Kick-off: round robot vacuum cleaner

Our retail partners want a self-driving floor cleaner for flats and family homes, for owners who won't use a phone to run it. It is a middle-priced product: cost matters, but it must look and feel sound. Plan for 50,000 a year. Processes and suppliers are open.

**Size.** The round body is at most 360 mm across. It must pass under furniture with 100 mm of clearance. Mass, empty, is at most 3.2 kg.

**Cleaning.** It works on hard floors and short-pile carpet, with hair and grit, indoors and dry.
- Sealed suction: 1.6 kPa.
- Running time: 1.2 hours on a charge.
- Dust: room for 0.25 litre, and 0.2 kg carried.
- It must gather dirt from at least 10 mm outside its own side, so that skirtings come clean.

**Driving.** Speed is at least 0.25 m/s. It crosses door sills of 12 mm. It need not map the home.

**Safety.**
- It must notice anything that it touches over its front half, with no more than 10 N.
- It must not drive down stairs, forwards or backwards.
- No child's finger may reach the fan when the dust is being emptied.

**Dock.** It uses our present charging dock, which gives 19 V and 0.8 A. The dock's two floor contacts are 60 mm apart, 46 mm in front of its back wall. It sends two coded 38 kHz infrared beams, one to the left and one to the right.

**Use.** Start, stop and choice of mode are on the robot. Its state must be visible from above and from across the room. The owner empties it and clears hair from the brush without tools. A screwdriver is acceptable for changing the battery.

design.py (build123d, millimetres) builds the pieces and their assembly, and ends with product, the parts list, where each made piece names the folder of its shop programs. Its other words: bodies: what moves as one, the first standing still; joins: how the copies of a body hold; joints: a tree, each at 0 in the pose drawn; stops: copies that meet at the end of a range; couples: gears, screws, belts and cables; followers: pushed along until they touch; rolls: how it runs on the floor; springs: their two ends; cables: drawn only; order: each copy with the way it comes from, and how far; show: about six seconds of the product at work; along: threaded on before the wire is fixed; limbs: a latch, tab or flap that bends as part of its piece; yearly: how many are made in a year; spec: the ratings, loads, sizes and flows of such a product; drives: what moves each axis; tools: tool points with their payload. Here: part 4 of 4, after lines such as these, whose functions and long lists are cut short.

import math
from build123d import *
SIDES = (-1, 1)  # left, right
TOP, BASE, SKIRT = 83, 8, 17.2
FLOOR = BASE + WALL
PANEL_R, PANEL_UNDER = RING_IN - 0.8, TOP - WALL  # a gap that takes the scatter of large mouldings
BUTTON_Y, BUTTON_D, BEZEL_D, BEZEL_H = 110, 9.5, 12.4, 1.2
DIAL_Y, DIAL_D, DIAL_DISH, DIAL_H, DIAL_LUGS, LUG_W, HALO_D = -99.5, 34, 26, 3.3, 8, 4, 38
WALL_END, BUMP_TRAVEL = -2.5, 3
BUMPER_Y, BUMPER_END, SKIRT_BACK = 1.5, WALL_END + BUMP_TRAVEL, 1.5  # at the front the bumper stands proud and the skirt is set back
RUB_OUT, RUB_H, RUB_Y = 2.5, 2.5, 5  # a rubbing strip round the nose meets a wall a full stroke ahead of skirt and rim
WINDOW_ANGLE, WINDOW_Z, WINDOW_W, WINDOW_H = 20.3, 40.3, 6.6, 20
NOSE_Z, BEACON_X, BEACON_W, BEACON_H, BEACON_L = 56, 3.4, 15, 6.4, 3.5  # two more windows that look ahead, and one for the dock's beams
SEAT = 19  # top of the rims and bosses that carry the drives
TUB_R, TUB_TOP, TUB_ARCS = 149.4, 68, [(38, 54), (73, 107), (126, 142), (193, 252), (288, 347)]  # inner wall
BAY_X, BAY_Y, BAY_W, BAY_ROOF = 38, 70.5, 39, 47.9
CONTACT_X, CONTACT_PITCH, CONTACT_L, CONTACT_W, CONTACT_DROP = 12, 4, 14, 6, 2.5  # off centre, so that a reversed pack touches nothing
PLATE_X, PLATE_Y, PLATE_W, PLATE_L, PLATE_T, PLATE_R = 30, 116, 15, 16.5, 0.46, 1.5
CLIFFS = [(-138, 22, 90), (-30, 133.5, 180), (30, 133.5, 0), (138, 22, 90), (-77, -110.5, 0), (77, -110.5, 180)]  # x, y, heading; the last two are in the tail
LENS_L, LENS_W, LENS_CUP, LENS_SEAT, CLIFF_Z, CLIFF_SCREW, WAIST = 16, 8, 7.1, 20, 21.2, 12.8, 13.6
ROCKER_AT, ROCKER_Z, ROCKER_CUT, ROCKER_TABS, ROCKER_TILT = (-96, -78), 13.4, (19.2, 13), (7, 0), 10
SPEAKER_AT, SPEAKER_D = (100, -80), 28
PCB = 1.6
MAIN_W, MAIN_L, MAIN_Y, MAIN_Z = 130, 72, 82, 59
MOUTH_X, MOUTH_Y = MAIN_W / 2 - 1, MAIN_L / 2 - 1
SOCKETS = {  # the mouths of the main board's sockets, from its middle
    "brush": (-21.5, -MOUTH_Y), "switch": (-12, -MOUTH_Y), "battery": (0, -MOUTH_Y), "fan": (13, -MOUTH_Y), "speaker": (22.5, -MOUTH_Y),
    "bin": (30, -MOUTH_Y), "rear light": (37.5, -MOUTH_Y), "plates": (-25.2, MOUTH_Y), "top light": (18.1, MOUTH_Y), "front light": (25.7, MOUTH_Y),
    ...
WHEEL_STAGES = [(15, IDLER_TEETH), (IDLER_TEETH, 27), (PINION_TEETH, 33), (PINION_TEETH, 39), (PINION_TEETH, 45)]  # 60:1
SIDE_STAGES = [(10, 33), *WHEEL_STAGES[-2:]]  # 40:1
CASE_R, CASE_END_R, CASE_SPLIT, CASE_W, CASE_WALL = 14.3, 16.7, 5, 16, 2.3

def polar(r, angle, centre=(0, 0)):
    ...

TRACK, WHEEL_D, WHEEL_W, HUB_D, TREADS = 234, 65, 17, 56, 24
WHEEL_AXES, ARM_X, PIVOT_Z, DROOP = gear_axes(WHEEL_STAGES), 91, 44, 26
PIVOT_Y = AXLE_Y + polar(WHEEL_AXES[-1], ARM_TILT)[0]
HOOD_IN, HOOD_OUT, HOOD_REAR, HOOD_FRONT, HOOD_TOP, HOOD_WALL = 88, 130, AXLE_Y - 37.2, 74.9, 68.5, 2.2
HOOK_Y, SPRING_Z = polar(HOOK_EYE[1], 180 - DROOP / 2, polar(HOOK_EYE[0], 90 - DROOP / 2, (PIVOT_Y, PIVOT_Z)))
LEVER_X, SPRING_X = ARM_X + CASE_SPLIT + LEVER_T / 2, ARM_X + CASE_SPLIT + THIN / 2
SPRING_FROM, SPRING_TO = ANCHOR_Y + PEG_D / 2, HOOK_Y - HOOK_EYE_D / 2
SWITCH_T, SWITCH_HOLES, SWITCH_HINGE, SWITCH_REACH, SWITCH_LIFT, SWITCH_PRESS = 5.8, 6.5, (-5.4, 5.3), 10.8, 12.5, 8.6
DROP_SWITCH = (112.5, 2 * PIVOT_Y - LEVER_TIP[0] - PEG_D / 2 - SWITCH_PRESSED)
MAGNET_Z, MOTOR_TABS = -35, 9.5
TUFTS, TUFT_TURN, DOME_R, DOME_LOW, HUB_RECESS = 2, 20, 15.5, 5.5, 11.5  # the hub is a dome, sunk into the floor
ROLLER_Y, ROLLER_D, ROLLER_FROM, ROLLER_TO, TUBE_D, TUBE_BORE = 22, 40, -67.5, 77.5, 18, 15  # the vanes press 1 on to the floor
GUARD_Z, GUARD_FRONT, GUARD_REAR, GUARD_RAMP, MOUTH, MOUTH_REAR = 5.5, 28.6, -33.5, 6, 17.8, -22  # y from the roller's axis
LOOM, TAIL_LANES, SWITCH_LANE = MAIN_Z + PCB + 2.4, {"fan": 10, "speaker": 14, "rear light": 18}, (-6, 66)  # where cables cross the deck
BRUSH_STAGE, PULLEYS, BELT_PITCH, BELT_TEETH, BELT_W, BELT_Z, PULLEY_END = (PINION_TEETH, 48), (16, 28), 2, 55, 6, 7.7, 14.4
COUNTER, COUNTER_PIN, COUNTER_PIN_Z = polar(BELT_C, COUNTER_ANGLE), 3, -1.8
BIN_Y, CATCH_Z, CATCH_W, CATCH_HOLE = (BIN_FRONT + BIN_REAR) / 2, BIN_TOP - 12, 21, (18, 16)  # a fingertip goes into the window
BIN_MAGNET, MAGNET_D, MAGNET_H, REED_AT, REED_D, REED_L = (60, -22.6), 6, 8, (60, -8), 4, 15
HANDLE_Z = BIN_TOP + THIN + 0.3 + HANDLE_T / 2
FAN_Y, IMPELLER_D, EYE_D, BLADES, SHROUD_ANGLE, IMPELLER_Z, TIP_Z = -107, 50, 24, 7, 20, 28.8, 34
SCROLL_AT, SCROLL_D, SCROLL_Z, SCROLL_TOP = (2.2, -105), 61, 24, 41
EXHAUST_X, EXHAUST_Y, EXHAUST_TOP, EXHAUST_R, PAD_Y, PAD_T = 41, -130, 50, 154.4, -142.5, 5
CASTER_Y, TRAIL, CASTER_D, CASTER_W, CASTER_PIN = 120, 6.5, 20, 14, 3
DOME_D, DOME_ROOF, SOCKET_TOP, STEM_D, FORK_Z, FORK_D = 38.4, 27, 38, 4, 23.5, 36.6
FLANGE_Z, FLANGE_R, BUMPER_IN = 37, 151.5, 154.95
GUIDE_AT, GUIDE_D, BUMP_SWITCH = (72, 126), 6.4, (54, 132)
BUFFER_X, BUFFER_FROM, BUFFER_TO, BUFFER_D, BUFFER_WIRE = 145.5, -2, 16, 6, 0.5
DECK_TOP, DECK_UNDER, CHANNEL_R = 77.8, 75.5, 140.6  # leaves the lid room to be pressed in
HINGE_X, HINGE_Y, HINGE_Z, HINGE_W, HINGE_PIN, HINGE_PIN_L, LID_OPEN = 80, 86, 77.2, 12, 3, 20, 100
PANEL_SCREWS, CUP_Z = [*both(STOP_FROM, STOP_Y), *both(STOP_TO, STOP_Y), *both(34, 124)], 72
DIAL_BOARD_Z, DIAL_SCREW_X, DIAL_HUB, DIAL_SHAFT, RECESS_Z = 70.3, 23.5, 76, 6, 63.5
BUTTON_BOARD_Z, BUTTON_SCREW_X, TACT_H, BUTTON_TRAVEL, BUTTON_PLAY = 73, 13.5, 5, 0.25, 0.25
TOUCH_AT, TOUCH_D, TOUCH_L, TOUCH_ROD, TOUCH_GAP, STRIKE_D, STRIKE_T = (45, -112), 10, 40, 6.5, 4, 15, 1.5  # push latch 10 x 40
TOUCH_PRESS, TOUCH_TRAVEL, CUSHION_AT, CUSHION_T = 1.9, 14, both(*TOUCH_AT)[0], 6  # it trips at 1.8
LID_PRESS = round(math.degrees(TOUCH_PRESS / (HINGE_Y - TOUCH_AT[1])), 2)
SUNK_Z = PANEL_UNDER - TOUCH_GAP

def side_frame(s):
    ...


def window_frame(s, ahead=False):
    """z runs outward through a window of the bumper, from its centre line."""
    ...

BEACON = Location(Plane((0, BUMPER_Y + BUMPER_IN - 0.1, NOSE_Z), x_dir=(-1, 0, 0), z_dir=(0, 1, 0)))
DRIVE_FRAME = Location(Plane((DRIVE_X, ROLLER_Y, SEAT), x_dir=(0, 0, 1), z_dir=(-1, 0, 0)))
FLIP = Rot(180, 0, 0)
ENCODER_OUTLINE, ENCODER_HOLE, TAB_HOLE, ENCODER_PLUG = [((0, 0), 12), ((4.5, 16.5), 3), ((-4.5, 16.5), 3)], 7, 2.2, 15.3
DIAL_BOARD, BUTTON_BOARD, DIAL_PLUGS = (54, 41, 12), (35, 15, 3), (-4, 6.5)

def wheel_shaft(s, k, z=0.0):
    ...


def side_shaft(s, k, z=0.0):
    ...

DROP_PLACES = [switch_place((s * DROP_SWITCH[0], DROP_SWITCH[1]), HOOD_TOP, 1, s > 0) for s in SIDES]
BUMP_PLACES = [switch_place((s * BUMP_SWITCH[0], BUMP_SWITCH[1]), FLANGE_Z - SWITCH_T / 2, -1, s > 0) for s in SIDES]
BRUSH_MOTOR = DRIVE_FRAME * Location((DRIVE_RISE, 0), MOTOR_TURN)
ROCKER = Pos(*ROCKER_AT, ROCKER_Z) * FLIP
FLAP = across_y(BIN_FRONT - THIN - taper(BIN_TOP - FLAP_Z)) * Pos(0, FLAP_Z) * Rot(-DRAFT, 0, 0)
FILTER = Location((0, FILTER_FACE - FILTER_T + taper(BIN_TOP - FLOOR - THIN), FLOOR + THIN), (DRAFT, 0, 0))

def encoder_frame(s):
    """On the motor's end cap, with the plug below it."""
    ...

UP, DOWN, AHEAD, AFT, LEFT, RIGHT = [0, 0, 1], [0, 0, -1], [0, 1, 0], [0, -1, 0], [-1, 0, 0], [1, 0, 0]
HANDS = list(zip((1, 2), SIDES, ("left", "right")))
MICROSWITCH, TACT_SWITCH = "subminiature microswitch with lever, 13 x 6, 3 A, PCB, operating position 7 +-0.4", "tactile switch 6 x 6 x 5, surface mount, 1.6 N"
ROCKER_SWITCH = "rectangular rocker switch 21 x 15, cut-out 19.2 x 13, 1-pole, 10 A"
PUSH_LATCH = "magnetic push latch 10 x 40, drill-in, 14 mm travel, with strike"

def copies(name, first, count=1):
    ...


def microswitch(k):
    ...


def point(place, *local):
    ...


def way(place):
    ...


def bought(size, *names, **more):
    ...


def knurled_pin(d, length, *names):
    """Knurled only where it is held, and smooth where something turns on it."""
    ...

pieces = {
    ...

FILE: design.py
    # The screws of motors and axles come with a patch of thread-locker
    **bought("ISO7045 M3x5", "Wheel motor screw"), **bought("ISO7045 M3x8", "Axle screw"), **bought("ISO7045 M2x5", "Side motor screw"), **bought("ISO7045 M2.5x5", "Motor screw"),
    **knurled_pin(2, 14, "Gear pin"), **knurled_pin(3, 18, "Counter pin"),
    **knurled_pin(4, 14, "Pivot pin"), **knurled_pin(3, 20, "Hinge pin", "Caster pin"), **knurled_pin(3, 12, "Idler pin"), **knurled_pin(2, 8, "Handle pin"),
    **bought("BEARING 688", "Bearing outer ring", "Bearing inner ring"),
    **bought("round-wire snap ring 4.7 x 0.5, spring steel clip", "Caster clip", material="spring steel", finish="steel", grams=0.02, flexible=True),
    **bought("neodymium magnet 6 x 8, N35, magnetised along its axis", "Bin magnet", material="neodymium", finish="nickel", grams=1.7),
    **bought("reed sensor 4 x 15 with leads, normally open", "Bin sensor", material="pbt", finish="black plastic", grams=0.5),
    **bought("large or penny washer ISO7093 M3, 9 x 0.8, zinc steel", "Bumper washer", material="steel", finish="zinc steel", grams=0.35),
    **bought("flanged sintered bronze bush 8 x 12 x 8, flange 16 x 2", "Axle bush", material="sintered bronze", finish="bronze", grams=4.5),
    **bought("flanged sintered bronze bush 8 x 12 x 6, flange 16 x 2", "Spindle bush", material="sintered bronze", finish="bronze", grams=3.7),
    **bought("sintered bronze bush 3 x 6 x 4", "Cap bush", material="sintered bronze", finish="bronze", grams=0.6),
    **bought("timing belt round-tooth 2 mm, 6 wide, endless, 110 long, 55 teeth", "Timing belt", material="rubber", finish="black rubber", grams=0.9, flexible=True),
    **bought("encoder magnet ring 12 x 2 x 3, 8 poles, bonded ferrite", "Encoder magnet", material="ferrite", finish="dark grey", grams=1.2),
    **bought(MICROSWITCH, "Microswitch", material="pbt", finish="black plastic", grams=0.45),
    **bought(MICROSWITCH, "Microswitch terminals", material="brass", finish="silver-plated", grams=0.07),
    **bought(MICROSWITCH, "Microswitch lever", material="stainless steel 301", finish="stainless steel", grams=0.1),
    **bought(TACT_SWITCH, "Start switch", material="pa6", finish="black plastic", grams=0.25),
    **bought(TACT_SWITCH, "Start switch plunger", material="pom", finish="grey plastic", grams=0.03),
    **bought("low rotary encoder 12 mm, 24 detents, knurled shaft, surface mount", "Dial encoder", "Dial encoder shaft", material="pbt", finish="grey plastic", grams=0.9),
    **bought(ROCKER_SWITCH, "Main switch", material="pa66", finish="black plastic", grams=3),
    **bought(ROCKER_SWITCH, "Main switch rocker", material="pa66", finish="black plastic", grams=1),
    **bought("mylar speaker 28 round, 5 deep, 8 ohm 0.5 W", "Speaker", material="steel", finish="zinc steel", grams=5.5),
    **bought("lithium-ion battery pack 4S 18650, 14.8 V 2600 mAh, with protection board, thermistor and keyed end", "Battery pack", material="cells in PVC sleeve", finish="blue plastic", grams=195),
    **bought("spring-pin battery connector, 3 poles at 4 mm, 2 mm stroke, 7 A, snap-in", "Battery contacts", material="pa66", finish="black plastic", grams=1.2),
    **bought("flexible LED strip 4 mm, cyan, 12 V 0.9 W, 54 LEDs", "Top LED strip", material="polyimide", finish="white plastic", grams=7),
    **bought("flexible LED strip 4 mm, cyan, 12 V 0.45 W, 27 LEDs", "Lower LED strip", material="polyimide", finish="white plastic", grams=3.5),
    **bought("infrared reflex sensor module 3.3 V, 10 to 80 mm", "Wall sensor", material="PC", finish="#0c0c0e plastic", grams=2.5),
    **bought("infrared receiver 38 kHz, 3.3 V, top-looking", "Infrared receiver", "Dock receiver", material="epoxy", finish="black plastic", grams=0.3),
    **bought(PUSH_LATCH, "Latch barrel", material="pom", finish="grey plastic", grams=2.6),
    **bought(PUSH_LATCH, "Latch plunger", material="pom", finish="white plastic", grams=2.1),
    **bought(PUSH_LATCH, "Latch strike", material="zinc steel", finish="zinc steel", grams=1.9),
    **bought("pleated H10 filter 80 x 58 x 10 with nylon mesh and pull tab", "Filter", material="paper in PP frame", finish="white", grams=12),
    **bought("nylon bristle tuft with fused root 2.8, 65 long", "Bristle tuft", material="PA6", finish="black plastic", grams=0.25, flexible=True),
}


def hinge(name, on, at, axis, **more):
    return {"name": name, "type": "hinge", "on": on, "moves": name, "at": list(at), "axis": list(axis), **more}


def put(names, source=None, travel=100, **more):
    step = {"put": [names] if isinstance(names, str) else list(names)}
    return {**step, **({"from": list(source), "travel": travel} if source else {}), **more}


def group(name, steps, source, travel=100, **more):
    return [{"group": name, "steps": steps}, put("@" + name, source, travel, **more)]


bodies = {
    "frame": [],
    "lid": ["Lid-1", *copies("Hinge arm", 1, 2), *copies("Hinge pin", 1, 2), *copies("Hinge screw", 1, 4), "Sensor nub-1", "Nub cap-1", "Infrared receiver-1", "Latch strike-1",
            "Dial halo-1", "Dial board-1", "Dial encoder-1", *copies("Dial board screw", 1, 2)],
    "latch": ["Latch plunger-1"],
    "dial": ["Dial-1", "Dial encoder shaft-1"],
    "button": ["Button-1", "Start switch plunger-1"],
    "bumper": ["Bumper-1", "Front light arc-1", "Lower LED strip-2", *copies("Wall sensor", 1, 4), "Receiver hood-1", *copies("Dock receiver", 1, 2)],
    "bin": ["Dust bin-1", "Bin magnet-1", "Bin cover-1", "Inlet flap-1", "Filter-1", "Filter seal-1"],
    "bin handle": ["Bin handle-1", *copies("Handle pin", 1, 2)],
    "main brush": ["Roller pulley-1", "Bearing inner ring-1", "Roller tube-1", "Roller sleeve-1", "Drive plug-1", "Idler plug-1", "Idler pin-1", "Felt washer-1"],
    "countershaft": ["Counter pulley-1"],
    "brush rotor": ["Brush motor shaft-1", "Brush pinion-1"],
    "fan": ["Fan motor shaft-1", "Impeller-1", "Impeller shroud-1"],
    "caster swivel": ["Caster fork-1", "Caster stem-1", "Caster clip-1", "Caster pin-1"],
    "caster roller": ["Caster roller-1"],
    "main switch": ["Main switch rocker-1"],
}
joints = [
    # The plunger's magnet holds the lid shut. The plunger locks where it is drawn, and springs out only after a further press
    hinge("lid", "frame", (0, HINGE_Y, HINGE_Z), LEFT, range=[-LID_PRESS, LID_OPEN], holds_by=["Latch strike-1", "Latch plunger-1"]),
    {"name": "latch", "type": "slide", "on": "frame", "moves": "latch", "at": [*TOUCH_AT, SUNK_Z], "axis": UP, "range": [-TOUCH_PRESS, TOUCH_TRAVEL]},
    hinge("dial", "lid", (0, DIAL_Y, TOP), UP, holds_by=["Dial encoder-1", "Dial encoder shaft-1"]),  # it only turns: the button starts the mode that it picks
    # The button lies loose on the switch's plunger, which doesn't follow it up through its play
    {"name": "button", "type": "slide", "on": "frame", "moves": "button", "at": [0, BUTTON_Y, TOP], "axis": DOWN, "range": [-BUTTON_PLAY, BUTTON_TRAVEL],
     "holds_by": ["Start switch-1", "Start switch plunger-1"]},
    # Struck off centre, the bumper also swings about its far post, and only the near switch opens
    {"name": "bumper", "type": "slide", "on": "frame", "moves": "bumper", "at": [0, GUIDE_AT[1], FLANGE_Z], "axis": AFT, "range": [0, BUMP_TRAVEL]},
    {"name": "bin", "type": "slide", "on": "frame", "moves": "bin", "at": [0, BIN_Y, FLOOR], "axis": UP, "range": [0, 75], "after": {"lid": LID_OPEN}, "comes_out": True,
     "holds_by": "hand"},  # its weight and the grip of the two gaskets keep it in
    hinge("bin handle", "bin", (0, BIN_Y, HANDLE_Z), LEFT, range=[0, 180], after={"lid": LID_OPEN}),
    hinge("main brush", "frame", (0, ROLLER_Y, SEAT), LEFT),
    hinge("countershaft", "frame", point(DRIVE_FRAME, *COUNTER), LEFT),
    hinge("brush rotor", "frame", point(BRUSH_MOTOR, 0, 0), LEFT),
    hinge("fan", "frame", (0, FAN_Y, IMPELLER_Z), DOWN),
    hinge("caster swivel", "frame", (0, CASTER_Y, DOME_ROOF), UP),
    hinge("caster roller", "caster swivel", (0, CASTER_Y - TRAIL, CASTER_D / 2), LEFT),
    hinge("main switch", "frame", point(ROCKER, 0, 0, 1), AFT, range=[0, 2 * ROCKER_TILT], holds_by=["Main switch-1", "Main switch rocker-1"]),
]
stops = [
    {"joint": "lid", "at": -LID_PRESS, "between": ["Latch strike-1", "Latch barrel-1"]},
    {"joint": "lid", "at": LID_OPEN, "between": ["Hinge arm-1", "Front panel-1"]},
    {"joint": "button", "at": -BUTTON_PLAY, "between": ["Button-1", "Front panel-1"]},
    {"joint": "button", "at": BUTTON_TRAVEL, "between": ["Start switch plunger-1", "Start switch-1"]},  # on its contact dome
    {"joint": "bumper", "at": 0, "between": ["Bumper-1", "Chassis-1"]},
    {"joint": "bumper", "at": BUMP_TRAVEL, "between": ["Bumper-1", "Chassis-1"]},
    {"joint": "bin", "at": 0, "between": ["Dust bin-1", "Chassis-1"]},
    *[{"joint": "bin handle", "at": at, "between": ["Bin handle-1", "Bin cover-1"]} for at in (0, 180)],
]
couples = [
    {"follows": "countershaft", "drive": "main brush", "between": ["Counter pulley-1", "Roller pulley-1"], "belt": "Timing belt-1"},
    {"follows": "brush rotor", "drive": "countershaft", "ratio": -BRUSH_STAGE[1] / BRUSH_STAGE[0], "between": ["Brush pinion-1", "Counter pulley-1"]},
]
drives = [
    {"joint": "main brush", "by": ["Brush motor-1", "Brush motor shaft-1"], "rated": 0.048, "peak": 0.17, "speed": 7000, "brake": False},
    {"joint": "fan", "by": ["Fan motor-1", "Fan motor shaft-1"], "rated": 0.007, "peak": 0.014, "speed": 108000, "brake": False},
]
joins = [
    ["Top light ring-1", "Top shell-1", "glue"], ["Top LED strip-1", "Top light ring-1", "glue"], ["Rear light arc-1", "Chassis-1", "glue"],
    ["Lower LED strip-1", "Rear light arc-1", "glue"], ["Front light arc-1", "Bumper-1", "glue"], ["Lower LED strip-2", "Front light arc-1", "glue"],
    ["Start switch-1", "Button board-1", "solder"], ["Dial encoder-1", "Dial board-1", "solder"], ["Dial-1", "Dial encoder shaft-1", "press"],
    ["Sensor nub-1", "Lid-1", "glue"], ["Nub cap-1", "Sensor nub-1", "glue"], ["Infrared receiver-1", "Lid-1", "glue"], ["Latch strike-1", "Lid-1", "glue"], ["Latch barrel-1", "Top shell-1", "press"],
    ["Lid cushion-1", "Top shell-1", "glue"], ["Filter seal-1", "Filter-1", "glue"], ["Battery contacts-1", "Chassis-1", "snap"],
    ["Brush pinion-1", "Brush motor shaft-1", "press"], ["Counter pin-1", "Brush gear case-1", "press"], ["Bearing outer ring-1", "Brush gear case-1", "glue"],
    ["Roller pulley-1", "Bearing inner ring-1", "press"], ["Roller sleeve-1", "Roller tube-1", "press"], ["Drive plug-1", "Roller tube-1", "glue"],
    ["Idler plug-1", "Roller tube-1", "glue"], ["Idler pin-1", "Idler plug-1", "press"], ["Cap bush-1", "Roller cap-1", "press"],
    ["Brush guard-1", "Chassis-1", "snap"], ["Scraper-1", "Brush guard-1", "glue"], ["Bin cover-1", "Dust bin-1", "snap"], ["Inlet flap-1", "Dust bin-1", "glue"],
    ["Inlet gasket-1", "Brush deck-1", "glue"], ["Outlet gasket-1", "Fan duct-1", "glue"], ["Silencing pad-1", "Fan scroll-1", "glue"],
    ["Impeller-1", "Fan motor shaft-1", "press"], ["Impeller shroud-1", "Impeller-1", "weld"],  # ultrasonic, on ridges that melt away
    ["Caster stem-1", "Caster fork-1", "press"], ["Caster pin-1", "Caster fork-1", "press"],
    ["Caster clip-1", "Caster stem-1", "snap"], ["Main switch-1", "Chassis-1", "snap"], ["Speaker-1", "Chassis-1", "glue"],
    ["Bin magnet-1", "Dust bin-1", "glue"], ["Bin sensor-1", "Chassis-1", "glue"], ["Fan grille-1", "Fan duct-1", "glue"], ["Receiver hood-1", "Bumper-1", "glue"],
]
followers = [{"joint": "latch", "between": ["Latch plunger-1", "Latch strike-1"], "toward": 1}]
springs, wheel_steps, side_steps, side_brush_steps = [], [], [], []

for n, s, hand in HANDS:
    arm, housing, outboard, inboard = f"{hand.title()} arm-1", f"{hand.title()} wheel housing-1", [s, 0, 0], [-s, 0, 0]
    wheel_pins, side_pins, tufts = copies("Gear pin", 4 * n - 3, 4), copies("Gear pin", 2 * n + 7, 2), copies("Bristle tuft", TUFTS * (n - 1) + 1, TUFTS)
    wheel_gears = [f"{name}-{n}" for name in ("Wheel pinion", "Idler gear", "First cluster", "Second cluster", "Third cluster", "Axle gear")]
    side_gears = [f"Side pinion-{n}", f"Second cluster-{n + 2}", f"Third cluster-{n + 2}", f"Output gear-{n}"]
    wheel_shafts = [f"{hand} {name}" for name in ("wheel rotor", "idler", "first gear", "second gear", "third gear", "wheel")]
    side_shafts = [f"{hand} {name}" for name in ("side rotor", "side first gear", "side second gear", "side brush")]
    wheel_motor, side_motor = [f"Wheel motor-{n}", f"Wheel motor shaft-{n}"], [f"Side motor-{n}", f"Side motor shaft-{n}"]
    suspension = f"{hand} suspension"

    bodies[suspension] = [arm, f"Wheel gear cover-{n}", wheel_motor[0], f"Encoder board-{n}", f"Axle bush-{n}", *wheel_pins,
                          *copies("Arm screw", 3 * n - 2, 3), *copies("Wheel motor screw", 2 * n - 1, 2)]
    joints.append(hinge(suspension, "frame", (s * TRACK / 2, PIVOT_Y, PIVOT_Z), RIGHT, range=[0, DROOP], lifted=True))
    stops += [{"joint": suspension, "at": at, "between": [arm, housing]} for at in (0, DROOP)]
    for shafts, gears, stages, place, carrier in ((wheel_shafts, wheel_gears, WHEEL_STAGES, wheel_shaft, suspension), (side_shafts, side_gears, SIDE_STAGES, side_shaft, "frame")):
        for k, (shaft, gear) in enumerate(zip(shafts, gears)):
            bodies[shaft] = [gear]
            joints.append(hinge(shaft, carrier, point(place(s, k), 0, 0, CASE_W / 2), LEFT if carrier == suspension else [0, 0, s]))
        couples += [{"follows": shafts[k], "drive": shafts[k + 1], "ratio": -wheel / small, "between": gears[k:k + 2]} for k, (small, wheel) in reversed(list(enumerate(stages)))]
    bodies[wheel_shafts[0]] += [wheel_motor[1], f"Encoder magnet-{n}"]
    bodies[wheel_shafts[-1]] += [f"Wheel axle-{n}", f"Wheel hub-{n}", f"Tyre-{n}", f"Axle screw-{n}"]
    bodies[side_shafts[0]] += [side_motor[1]]
    bodies[side_shafts[-1]] += [f"Side brush hub-{n}", f"Spindle screw-{n}", *tufts]
    drives += [{"joint": wheel_shafts[-1], "by": wheel_motor, "rated": 0.11, "peak": 0.55, "speed": 530, "brake": False},
               {"joint": side_shafts[-1], "by": side_motor, "rated": 0.03, "peak": 0.12, "speed": 900, "brake": False}]

    for name, k, place, pressed, presser in ((f"{hand} drop switch", n, DROP_PLACES[n - 1], 0, arm), (f"{hand} bump switch", n + 2, BUMP_PLACES[n - 1], SWITCH_PRESS, "Bumper-1")):
        bodies[name] = [f"Microswitch lever-{k}"]
        joints.append(hinge(name, "frame", point(place, *SWITCH_HINGE, SWITCH_T / 2), way(place * FLIP), range=[-pressed, 10.5 - pressed]))
        followers.append({"joint": name, "between": [f"Microswitch lever-{k}", presser], "toward": -1})
    springs += [{"copy": f"Suspension spring-{n}", "from": ["frame", [s * SPRING_X, SPRING_FROM, SPRING_Z]], "to": [suspension, [s * SPRING_X, SPRING_TO, SPRING_Z]]},
                {"copy": f"Bumper spring-{n}", "from": ["frame", [s * BUFFER_X, BUFFER_FROM, FLANGE_Z]], "to": ["bumper", [s * BUFFER_X, BUFFER_TO, FLANGE_Z]]}]
    joins += [
        *[[pin, arm, "press"] for pin in wheel_pins], *[[pin, f"Side gear case-{n}", "press"] for pin in side_pins], *[[tuft, f"Side brush hub-{n}", "glue"] for tuft in tufts],
        [f"Axle bush-{n}", arm, "press"], [wheel_gears[-1], f"Wheel axle-{n}", "press"], [f"Spindle bush-{n}", f"Side gear case-{n}", "press"], [f"Pivot pin-{n}", housing, "press"],
        [wheel_gears[0], wheel_motor[1], "press"], [side_gears[0], side_motor[1], "press"], [f"Encoder magnet-{n}", wheel_motor[1], "press"],
        [f"Encoder board-{n}", wheel_motor[0], "solder"], [f"Tyre-{n}", f"Wheel hub-{n}", "press"], [f"Microswitch-{n}", housing, "glue"],
        [f"Microswitch-{n + 2}", "Chassis-1", "glue"], *[[f"Wall sensor-{k}", "Bumper-1", "glue"] for k in (n, n + 2)], [f"Hinge pin-{n}", f"Hinge arm-{n}", "press"],
        [f"Dock receiver-{n}", "Receiver hood-1", "glue"], [f"Handle pin-{n}", "Bin handle-1", "press"], [f"Charging plate-{n}", "Chassis-1", "stake"],
    ]

    wheel_steps += group(f"{hand} wheel module", [
        put(arm), put(f"Axle bush-{n}", outboard, 15), put(wheel_pins, inboard, 25),
        *group(f"{hand} axle", [put(f"Wheel axle-{n}"), put(wheel_gears[-1], inboard, 15)], inboard, 35),
        *[put(wheel_gears[k], inboard, 30) for k in (3, 4, 2, 1)],
        *group(f"{hand} wheel motor", [
            put(f"Wheel gear cover-{n}"), put(wheel_motor, inboard, 25), put(copies("Wheel motor screw", 2 * n - 1, 2), outboard, 15),
            put(wheel_gears[0], outboard, 15), put(f"Encoder board-{n}", inboard, 15), put(f"Encoder magnet-{n}", inboard, 10)], inboard, 25),
        put(copies("Arm screw", 3 * n - 2, 3), inboard, 15),
        *group(f"{hand} road wheel", [put(f"Wheel hub-{n}"), put(f"Tyre-{n}", outboard, 25)], outboard, 25),
        put(f"Axle screw-{n}", outboard, 20), put(housing, UP, 70), put(f"Pivot pin-{n}", outboard, 25),
        put(microswitch(n), UP, 15), put(f"Suspension spring-{n}", UP, 15)], UP, 80)
    wheel_steps.append(put(copies("Housing screw", 4 * n - 3, 4), UP, 70))
    side_steps += group(f"{hand} side drive", [
        put(f"Side gear case-{n}"), put(f"Spindle bush-{n}", DOWN, 15), put(side_pins, UP, 25),
        *[put(side_gears[k], UP, 30) for k in (3, 1, 2)],
        *group(f"{hand} side motor", [put(f"Side gear cover-{n}"), put(side_motor, UP, 25), put(copies("Side motor screw", 2 * n - 1, 2), DOWN, 15),
                                      put(side_gears[0], DOWN, 15)], UP, 25)], UP, 70)
    side_steps.append(put(copies("Side drive screw", 3 * n - 2, 3), UP, 50))
    side_brush_steps += [*group(f"{hand} brush head", [put(f"Side brush hub-{n}"), put(tufts, DOWN, 10)], DOWN, 20), put(f"Spindle screw-{n}", DOWN, 20)]

order = [
    put("Chassis-1"), put(copies("Charging plate", 1, 2), DOWN, 15), put(["Main switch-1", "Main switch rocker-1"], DOWN, 30),
    put("Battery contacts-1", DOWN, 50), put("Speaker-1", UP, 60), put("Bin sensor-1", UP, 60),
    put(copies("Cliff lens", 1, 6), UP, 60), put(copies("Cliff board", 1, 6), UP, 60), put(copies("Cliff screw", 1, 6), UP, 60),
    *group("caster", [put("Caster fork-1"), put("Caster stem-1", DOWN, 40), put("Caster clip-1", UP, 5), put("Caster roller-1", DOWN, 30), put("Caster pin-1", RIGHT, 30)], DOWN, 45),
    *group("rear light", [put("Rear light arc-1"), put("Lower LED strip-1", UP, 15)], UP, 60),
    *group("fan unit", [
        put("Fan scroll-1"), put(["Fan motor-1", "Fan motor shaft-1"], DOWN, 20), put(copies("Motor screw", 3, 2), UP, 25),
        *group("fan wheel", [put("Impeller-1"), put("Impeller shroud-1", UP, 15)], UP, 25), put("Silencing pad-1", UP, 30), put("Fan duct-1", UP, 25),
        put("Fan grille-1", AHEAD, 10)], UP, 60),
    put(copies("Fan screw", 1, 2), UP, 40),
    put("Brush deck-1", UP, 60), put(copies("Deck screw", 1, 4), UP, 60),
    *group("brush drive", [
        put("Brush gear case-1"), put(["Bearing outer ring-1", "Bearing inner ring-1"], LEFT, 20), put("Counter pin-1", LEFT, 25),
        put(["Brush motor-1", "Brush motor shaft-1"], RIGHT, 20), put(copies("Motor screw", 1, 2), LEFT, 20), put("Brush pinion-1", LEFT, 20),
        put("Counter pulley-1", LEFT, 20), put("Roller pulley-1", LEFT, 25), put("Timing belt-1", LEFT, 15), put("Brush gear cover-1", LEFT, 15),
        put(copies("Brush cover screw", 1, 3), LEFT, 15)], UP, 70),
    put(copies("Brush drive screw", 1, 2), UP, 70),
    put("Inlet gasket-1", path=[[0, -8, 0], [0, 0, 50]]), put("Outlet gasket-1", path=[[0, 8, 0], [0, 0, 30]]),
    *side_steps, *wheel_steps,
    *[put(microswitch(k), UP, 45) for k in (3, 4)],
    *group("bumper unit", [
        put("Bumper-1"), put("Front light arc-1", DOWN, 15), put("Lower LED strip-2", AFT, 20),
        *[put(f"Wall sensor-{n + 2 * ahead}", way(window_frame(s, ahead) * FLIP), 15) for ahead in (False, True) for n, s, hand in HANDS],
        put("Receiver hood-1", AFT, 15), put(copies("Dock receiver", 1, 2), AFT, 10), put(copies("Bumper spring", 1, 2), AFT, 15)], UP, 70),
    put(copies("Bumper washer", 1, 2), UP, 50), put(copies("Bumper screw", 1, 2), UP, 55),
    *group("bin unit", [
        put("Dust bin-1"), put("Bin magnet-1", DOWN, 10), put("Inlet flap-1", path=[[0, -3, 0], [0, 0, 50]]),
        *group("filter unit", [put("Filter-1"), put("Filter seal-1", AFT, 10)], way(FILTER), 65),
        *group("bin top", [put("Bin cover-1"), put("Bin handle-1", UP, 15), *[put(f"Handle pin-{n}", [s, 0, 0], 15) for n, s, hand in HANDS]], UP, 20)], UP, 75),
    put("Main board-1", UP, 30), put(copies("Main board screw", 1, 4), UP, 30),
    # The top's three leads are plugged in while it is held 100 over the chassis; their loops then fold in over the main board
    *group("top", [
        put("Top shell-1"), *group("top light", [put("Top light ring-1"), put("Top LED strip-1", UP, 15)], UP, 15),
        put(["Latch barrel-1", "Latch plunger-1"], UP, 50), put("Lid cushion-1", UP, 10),
        *group("lid unit", [
            put("Lid-1"), put("Sensor nub-1", UP, 10), put("Nub cap-1", UP, 10), put("Infrared receiver-1", DOWN, 10), put("Latch strike-1", DOWN, 10), put("Dial halo-1", DOWN, 20),
            *group("dial unit", [put("Dial board-1"), put(["Dial encoder-1", "Dial encoder shaft-1"], UP, 10)], DOWN, 20),
            put(copies("Dial board screw", 1, 2), DOWN, 15), put("Dial-1", UP, 15), put(copies("Hinge arm", 1, 2), DOWN, 15),
            put(copies("Hinge screw", 1, 4), DOWN, 25), *[put(f"Hinge pin-{n}", [s, 0, 0], 20) for n, s, hand in HANDS]], UP, 35),
        *group("panel unit", [
            put("Front panel-1"), put("Button-1", DOWN, 15),
            *group("button unit", [put("Button board-1"), put(["Start switch-1", "Start switch plunger-1"], UP, 10)], DOWN, 15),
            put(copies("Button board screw", 1, 2), DOWN, 15)], UP, 25),
        put(copies("Panel screw", 1, len(PANEL_SCREWS)), DOWN, 20)], UP, 80),
    put(copies("Shell screw", 1, 6), DOWN, 70),
    put("Battery pack-1", DOWN, 50), put("Battery door-1", DOWN, 15), put(copies("Door screw", 1, 2), DOWN, 20),
    *group("roller", [
        put("Roller tube-1"), put("Roller sleeve-1", RIGHT, 150), put("Drive plug-1", LEFT, 15), put("Idler plug-1", RIGHT, 15), put("Idler pin-1", RIGHT, 15),
        put("Felt washer-1", RIGHT, 10), *group("cap", [put("Roller cap-1"), put("Cap bush-1", LEFT, 10)], RIGHT, 10)], None, path=[[3.7, 0, 0], [0, 0, -45]]),
    *group("guard", [put("Brush guard-1"), put("Scraper-1", UP, 15)], DOWN, 25),
    *side_brush_steps,
]


def loom(d, colours, corners, socket=None, body="frame", riding=0, core=None, twist=0):
    """Wires round their corners and into a socket of the main board: four or six in a bundle, others as a ribbon.

    The first corners ride on body. With core, only that wire is laid, and it starts on the first corner, its terminal.
    twist turns the lay about its last run.
    """
    corners, colours = [Vector(corner) for corner in corners] + ([before(socket, -PLUG_IN)] if socket else []), colours.split()
    count, ways = len(colours), [(b - a).normalized() for a, b in zip(corners, corners[1:])]
    lay = [polar(d / 2 / math.sin(math.pi / count), 360 * (k + 0.5) / count) if count in (4, 6) else ((k - (count - 1) / 2) * d, 0) for k in range(count)]
    sides = [Vector(1, 0, 0) if abs(ways[-1].Z) > 0.9 else ways[-1].cross(Vector(0, 0, 1)).normalized()]
    sides[0] = sides[0].rotate(Axis((0, 0, 0), ways[-1]), twist)
    for later, earlier in zip(ways[:0:-1], ways[-2::-1]):
        sides.insert(0, sides[0].rotate(Axis((0, 0, 0), later.cross(earlier)), later.get_angle(earlier)))
    shifts = [[side * u + heading.cross(side) * v for u, v in lay] for side, heading in zip(sides, ways)]
    stations = [(0, 0, corners[0])]
    for k in range(1, len(ways)):
        inward = ways[k - 1].cross(ways[k]).cross(ways[k]).normalized()
        radius = BEND * d + max(abs(shift.dot(inward)) for shift in shifts[k])
        cut = radius * math.tan(math.radians(ways[k - 1].get_angle(ways[k])) / 2)
        stations += [(k, k - 1, corners[k] - ways[k - 1] * cut), (k, k, corners[k] + ways[k] * cut)]
    stations.append((len(ways), -1, corners[-1]))
    return [{"d": d, "finish": f"{colour} plastic", "through": [
        [body if k < riding else "frame", [round(v, 2) for v in at + shifts[leg][n] * (k > 0 or core is None)], [round(v, 3) for v in ways[leg]]]
        for k, leg, at in stations]} for n, colour in enumerate(colours) if core in (None, n)]


def pair(d, ways, socket):
    """A red and a black wire, each from a terminal of its own."""
    return [wire for n, corners in enumerate(ways) for wire in loom(d, "red black", corners, socket, core=n)]


def mouth(socket):
    x, y = SOCKETS[socket]
    upright = abs(x) < MOUTH_X and abs(y) < MOUTH_Y
    return Vector(x, MAIN_Y + y, MAIN_Z + PCB + PLUG_H if upright else LOOM)


def before(socket, run):
    """The last corner of a cable, straight in front of its socket."""
    x, y = SOCKETS[socket]
    return mouth(socket) + Vector(int(x / MOUTH_X), int(y / MOUTH_Y)) * run


def from_tail(socket, x):
    """The way between the bin well and the right wheel housing, and through the comb on the brush deck."""
    return [(x, TAIL_LANES[socket], LOOM), (mouth(socket).X, TAIL_LANES[socket], LOOM)]


# Rails
#   PACK  14.8 V (12 to 16.8), 1.9 A running, 6.7 A if all motors stall: battery pack, spring contacts, 5 A slow fuse
#   VM    PACK behind the main switch, which cuts the pack off from everything: motors and LED strips
#   VIN   19 V 0.8 A from the dock's plates, behind a diode: MAX1873 charger, into VM.
#         It is off unless the controller enables it, which reads the thermistor and ends the charge as the current tapers
#   5V    0.8 A, AP63205 from VM or the dock, by diodes: amplifier and LEDs of dial and button
#   3V3   0.4 A, AMS1117 from 5V: controller, gyro, radio, encoders and sensors
# Motors; those of 12 V get 12 V at most, by pulse width: the limit rises from 71% of VM at 16.8 V to 100% at 12 V
#   wheels        a DRV8870 bridge each, 0.9 A at stall; two Hall channels into a timer; six cores "wheel"
#   main brush    DRV8870, limited to 2.5 A, its current read for jams; "brush"
#   side brushes  an AO3400A and a freewheel diode each, 0.35 A at stall, their currents read for jams; "side brush".
#                 The red lead goes to the plus terminal of one motor and the minus terminal of the other, so that both sweep inward
#   fan           its own driver on VM, 1.3 A, with speed demand and tacho; "fan"
#   Pull-downs keep every motor off while the controller is in reset
# Inputs of the controller, and lights
#   six cliff boards and two wall sensors, analogue; "front cliff", "side cliff", "rear cliff", "wall".
#   The two cliff boards in the tail stop any backward drive at once
#   two more wall sensors look ahead, and slow the robot to 0.08 m/s before it touches; "nose"
#   two receivers in the bumper steer it up the dock's beams; "beacon"
#   two bump and two drop switches, pulled up; "bump", "drop". The drive pushes the arms down as it climbs a sill,
#   so a drop switch stops all motors at once only while the robot backs or where the cliff sensors see no floor, and otherwise after 2 s
#   the bin's reed sensor: no motor runs while it is open; "bin"
#   dial, its halo and the all-round infrared receiver, by a ribbon along the left hinge arm; "lid"
#   start and stop button with its light; "button". The main switch cuts VM; "switch"
#   three LED strips on one AO3400A; speaker on a PAM8302A. No motor has a brake
BEND, PLUG_H, PLUG_IN = 3.1, 4.2, 4.5
SLACK = DECK_UNDER - 3.5  # the level of the service loops
OVER_TUB = TUB_TOP + 1.8  # over the tail's bulkheads and under the shell's ribs
UNDER_LID, OVER_HOOD, OVER_BAY, DIAL_EDGE = PANEL_UNDER - 0.45, HOOD_TOP + 1.7, BAY_ROOF + 4.8, DIAL_Y + DIAL_BOARD[1] / 2 - 1
dial_leads = [[(x, DIAL_EDGE, DIAL_BOARD_Z - 3.1), (x, DIAL_EDGE + 2.6, DIAL_BOARD_Z - 3.1), (x, DIAL_EDGE + 2.6, UNDER_LID)] for x in DIAL_PLUGS]
LID_LANE, LID_CROSS, LID_TWIST = -69, -69, 11  # the lid's cables are taped to its underside
lid_way = [*dial_leads[0], (DIAL_PLUGS[0], LID_CROSS, UNDER_LID), *[(LID_LANE, y, z) for y, z in ((LID_CROSS, UNDER_LID), (67.5, UNDER_LID), (67.5, 69), (78, 59), (89, 59), (86, 71))]]
lid_loop = [(-14, 58), (-30, 58), (-30, mouth("lid").Y), (mouth("lid").X, mouth("lid").Y)]
NOSE_LANE, NOSE_LOW, NOSE_HIGH, NOSE_PLUG = 50, 70, SLACK + 2, mouth("right nose")  # inboard of the front panel's screws, under the shell's rib and over the lid's ribbon
nose_way = [(NOSE_LANE, 116, NOSE_LOW), (NOSE_LANE, 98, NOSE_LOW), (NOSE_LANE, 92, NOSE_HIGH), *[(x, NOSE_PLUG.Y, NOSE_HIGH) for x in (NOSE_LANE, NOSE_PLUG.X)]]

# Each cable ends in a keyed plug, which isn't drawn
cables = [
    *[wire for n in range(3) for wire in loom(1.4, "black white red", [
        (CONTACT_X + (n - 1) * CONTACT_PITCH, BAY_Y - 0.7, OVER_BAY), (0, 50, OVER_BAY), (0, 40, OVER_BAY), before("battery", 7)], "battery", core=n)],
    *pair(1.4, [[point(ROCKER, x, 0, -19.5), point(ROCKER, x, 0, -42), (-80, -55, SWITCH_LANE[1]), (-80, *SWITCH_LANE), (mouth("switch").X, *SWITCH_LANE), before("switch", 17)]
                for x in ROCKER_TABS], "switch"),
    *pair(1.4, [[point(BRUSH_MOTOR, 0, e * MOTOR_TABS, -41), point(BRUSH_MOTOR, 0, e * MOTOR_TABS, -48.5), before("brush", 9)] for e in SIDES], "brush"),
    *loom(1, "red black blue yellow", [(MOTOR_TABS, FAN_Y, 12.3), (MOTOR_TABS, -84, 12.3), (76, -84, 12.3), (76, -84, LOOM), *from_tail("fan", 76)], "fan"),
    *loom(0.9, "red black", [(92, SPEAKER_AT[1], 14.6), (92, SPEAKER_AT[1], LOOM), (79, -62, LOOM), *from_tail("speaker", 79)], "speaker"),
    *loom(0.8, "white black", [(*REED_AT, FLOOR + REED_L), (*REED_AT, 50), (mouth("bin").X, 0, 50), before("bin", 9)], "bin"),
    *loom(0.9, "white black", [(151.2, -16, 20.5), (141, -16, 20.5), (141, -16, OVER_HOOD), (85, -30, OVER_HOOD), (85, -10, LOOM), *from_tail("rear light", 85)], "rear light"),
    *loom(0.9, "white black", [(63, 138.4 + BUMPER_Y, 21.3), (63, 129, 21.3), (63, 129, 55), (mouth("front light").X, 129, 55), before("front light", 12)], "front light", "bumper", 1),
    *loom(0.9, "white black", [(-5, 142.1, 77), (0, 142.1, 77), (0, 142.1, 69), (-55, 131.5, 69), (-55, 131.5, 60), (0, 139, 60), (mouth("top light").X, 139, LOOM)], "top light"),
    *pair(1.2, [[(-PLATE_X, 124, FLOOR + PLATE_T), (-PLATE_X, 124, 50), before("plates", 7)],
                [(PLATE_X, 124, FLOOR + PLATE_T), (PLATE_X, 124, 48), (-24, 124, 48), before("plates", 7)]], "plates"),
    *loom(0.7, "red black white blue", [(0, BUTTON_Y - BUTTON_BOARD[1] / 2 + 1, 70), (0, 96, 70), (46, 96, 70), (46, 68, SLACK), (0, 68, SLACK), (0, mouth("button").Y, SLACK)], "button"),
    *loom(0.7, "red black white blue", [point(BEACON, 0, 0, -BEACON_L - 3.5), (0, 128, NOSE_Z), (mouth("beacon").X, 124, 69), (mouth("beacon").X, mouth("beacon").Y, 69)], "beacon", "bumper", 1),
    *loom(0.6, "red orange black yellow green blue white", [*lid_way, (-14, 92, 71), *[(x, y, SLACK) for x, y in lid_loop]],
          "lid", "lid", len(lid_way), twist=LID_TWIST),
    *loom(0.8, "white black red", [*dial_leads[1], (0, -3.5, UNDER_LID)], body="lid", riding=4),
]
for n, s, hand in HANDS:
    plug, tabs = point(encoder_frame(s), 0, ENCODER_PLUG, PCB + PLUG_H), [point(side_frame(s), 0, s * e * MOTOR_TABS, -20) for e in SIDES]
    front_cliff, side_cliff, cliff_plug = (s * CLIFFS[2][0], CLIFFS[2][1]), (s * CLIFFS[3][0], CLIFFS[3][1]), CLIFF_Z + PCB + PLUG_H
    rear_cliff, rear_plug = (s * CLIFFS[5][0], CLIFFS[5][1]), mouth(f"{hand} rear cliff")
    bumps, drops = [(s * (BUMP_SWITCH[0] - x), BUMP_SWITCH[1] + 3.5) for x in (0, 5)], [(s * (DROP_SWITCH[0] + x), DROP_SWITCH[1] - 4.5) for x in (0, 5)]
    wall, nose = point(window_frame(s), 0, WINDOW_H / 2 + 2, BUMPER_IN - 4), point(window_frame(s, True), 0, s * (WINDOW_H / 2 - 2), BUMPER_IN - 8.1)
    cables += [
        *loom(0.9, "red white blue black yellow green", [plug, (s * 46, *plug[1:]), (s * 46, 38, 40), before(f"{hand} wheel", 9)], f"{hand} wheel", f"{hand} suspension", 1),
        *pair(1, [[tab, (tab[0], 124, tab[2]), before(f"{hand} side brush", 7)] for tab in tabs], f"{hand} side brush"),
        *pair(0.8, [[(*at, FLANGE_Z), (*at, 50), before(f"{hand} bump", 11)] for at in bumps], f"{hand} bump"),
        *loom(0.8, "red orange white black", [(*front_cliff, cliff_plug), (*front_cliff, LOOM), before(f"{hand} front cliff", 7)], f"{hand} front cliff"),
        *loom(0.8, "red orange white black", [(*side_cliff, cliff_plug), (*side_cliff, LOOM), (s * 132, 78, LOOM), before(f"{hand} side cliff", 26)], f"{hand} side cliff"),
        *loom(0.8, "red orange white black", [(*rear_cliff, cliff_plug), *[(x, y, OVER_TUB) for x, y in (
            rear_cliff, (rear_cliff[0], 0), (rear_plug.X, 0), (rear_plug.X, rear_plug.Y))]], f"{hand} rear cliff"),
        *loom(0.8, "red white black", [wall, (*wall[:2], 59), (s * 131, 78, 58), (s * 93, 104, 59), before(f"{hand} wall", 16)], f"{hand} wall", "bumper", 1),
        *loom(0.7, "red white black", [nose, (s * 47, 131, nose[2]), *[(s * x, y, z) for x, y, z in nose_way]], f"{hand} nose", "bumper", 1, twist=90),
        *pair(0.8, [[(*at, 71.4), (at[0], 33, 71.4), (s * 125.5, 33, OVER_HOOD), (s * 122, 78, OVER_HOOD), (s * 104, 93, 66.5), (s * 77, 96, LOOM), before(f"{hand} drop", 7)]
                    for at in drops], f"{hand} drop"),
    ]

product = {
    "name": "Round robot vacuum cleaner",
    "yearly": 50000,
    "pieces": pieces, "bodies": bodies, "joins": joins, "joints": joints, "stops": stops, "couples": couples, "followers": followers,
    "springs": springs, "drives": drives, "cables": cables, "order": order,
    "limbs": [{"name": "flap", "of": "Inlet flap-1", "box": [[-50, -25, -1], [50, -6, 2]], "at": point(FLAP, 0, -6, 0.25), "axis": LEFT, "range": [0, 60]}],
    "tools": [{"on": "Dust bin-1", "at": [0, BIN_Y, 35], "payload_kg": 0.2}],
    "rolls": {"along": AHEAD, "wheels": [["left wheel", "Tyre-1"], ["right wheel", "Tyre-2"], ["caster roller", "Caster roller-1"]]},
    "show": [
        {"move": {"button": BUTTON_TRAVEL, "dial": 90}, "seconds": 0.5},
        {"light": True, "move": {"button": 0}, "seconds": 0.3},
        {"move": {"roll": 300, "main brush": 1440, "left side brush": 720, "right side brush": 720, "fan": 3600}, "seconds": 2.5, "steady": True},
        {"move": {"bumper": BUMP_TRAVEL}, "seconds": 0.3},
        {"move": {"bumper": 0, "roll": 220, "caster swivel": 180}, "seconds": 0.8},
        {"move": {"lid": LID_OPEN}, "seconds": 0.9},
        {"move": {"bin handle": 90}, "seconds": 0.4},
        {"move": {"bin": 70}, "seconds": 0.8},
    ],
    "spec": {"size": [315, 315 + BUMPER_Y + RUB_OUT, TOP + DIAL_H], "grams": 2750,
             "volts": 14.8, "watts": 28, "run_hours": 1.2,
             "flows": [{"of": "air", "bar": 0.016, "in": [0, ROLLER_Y + MOUTH - 2, BASE], "out": [0, 2 - EXHAUST_R, SCROLL_TOP], "open": {"flap": 60}}]},  # suction, not pressure
}
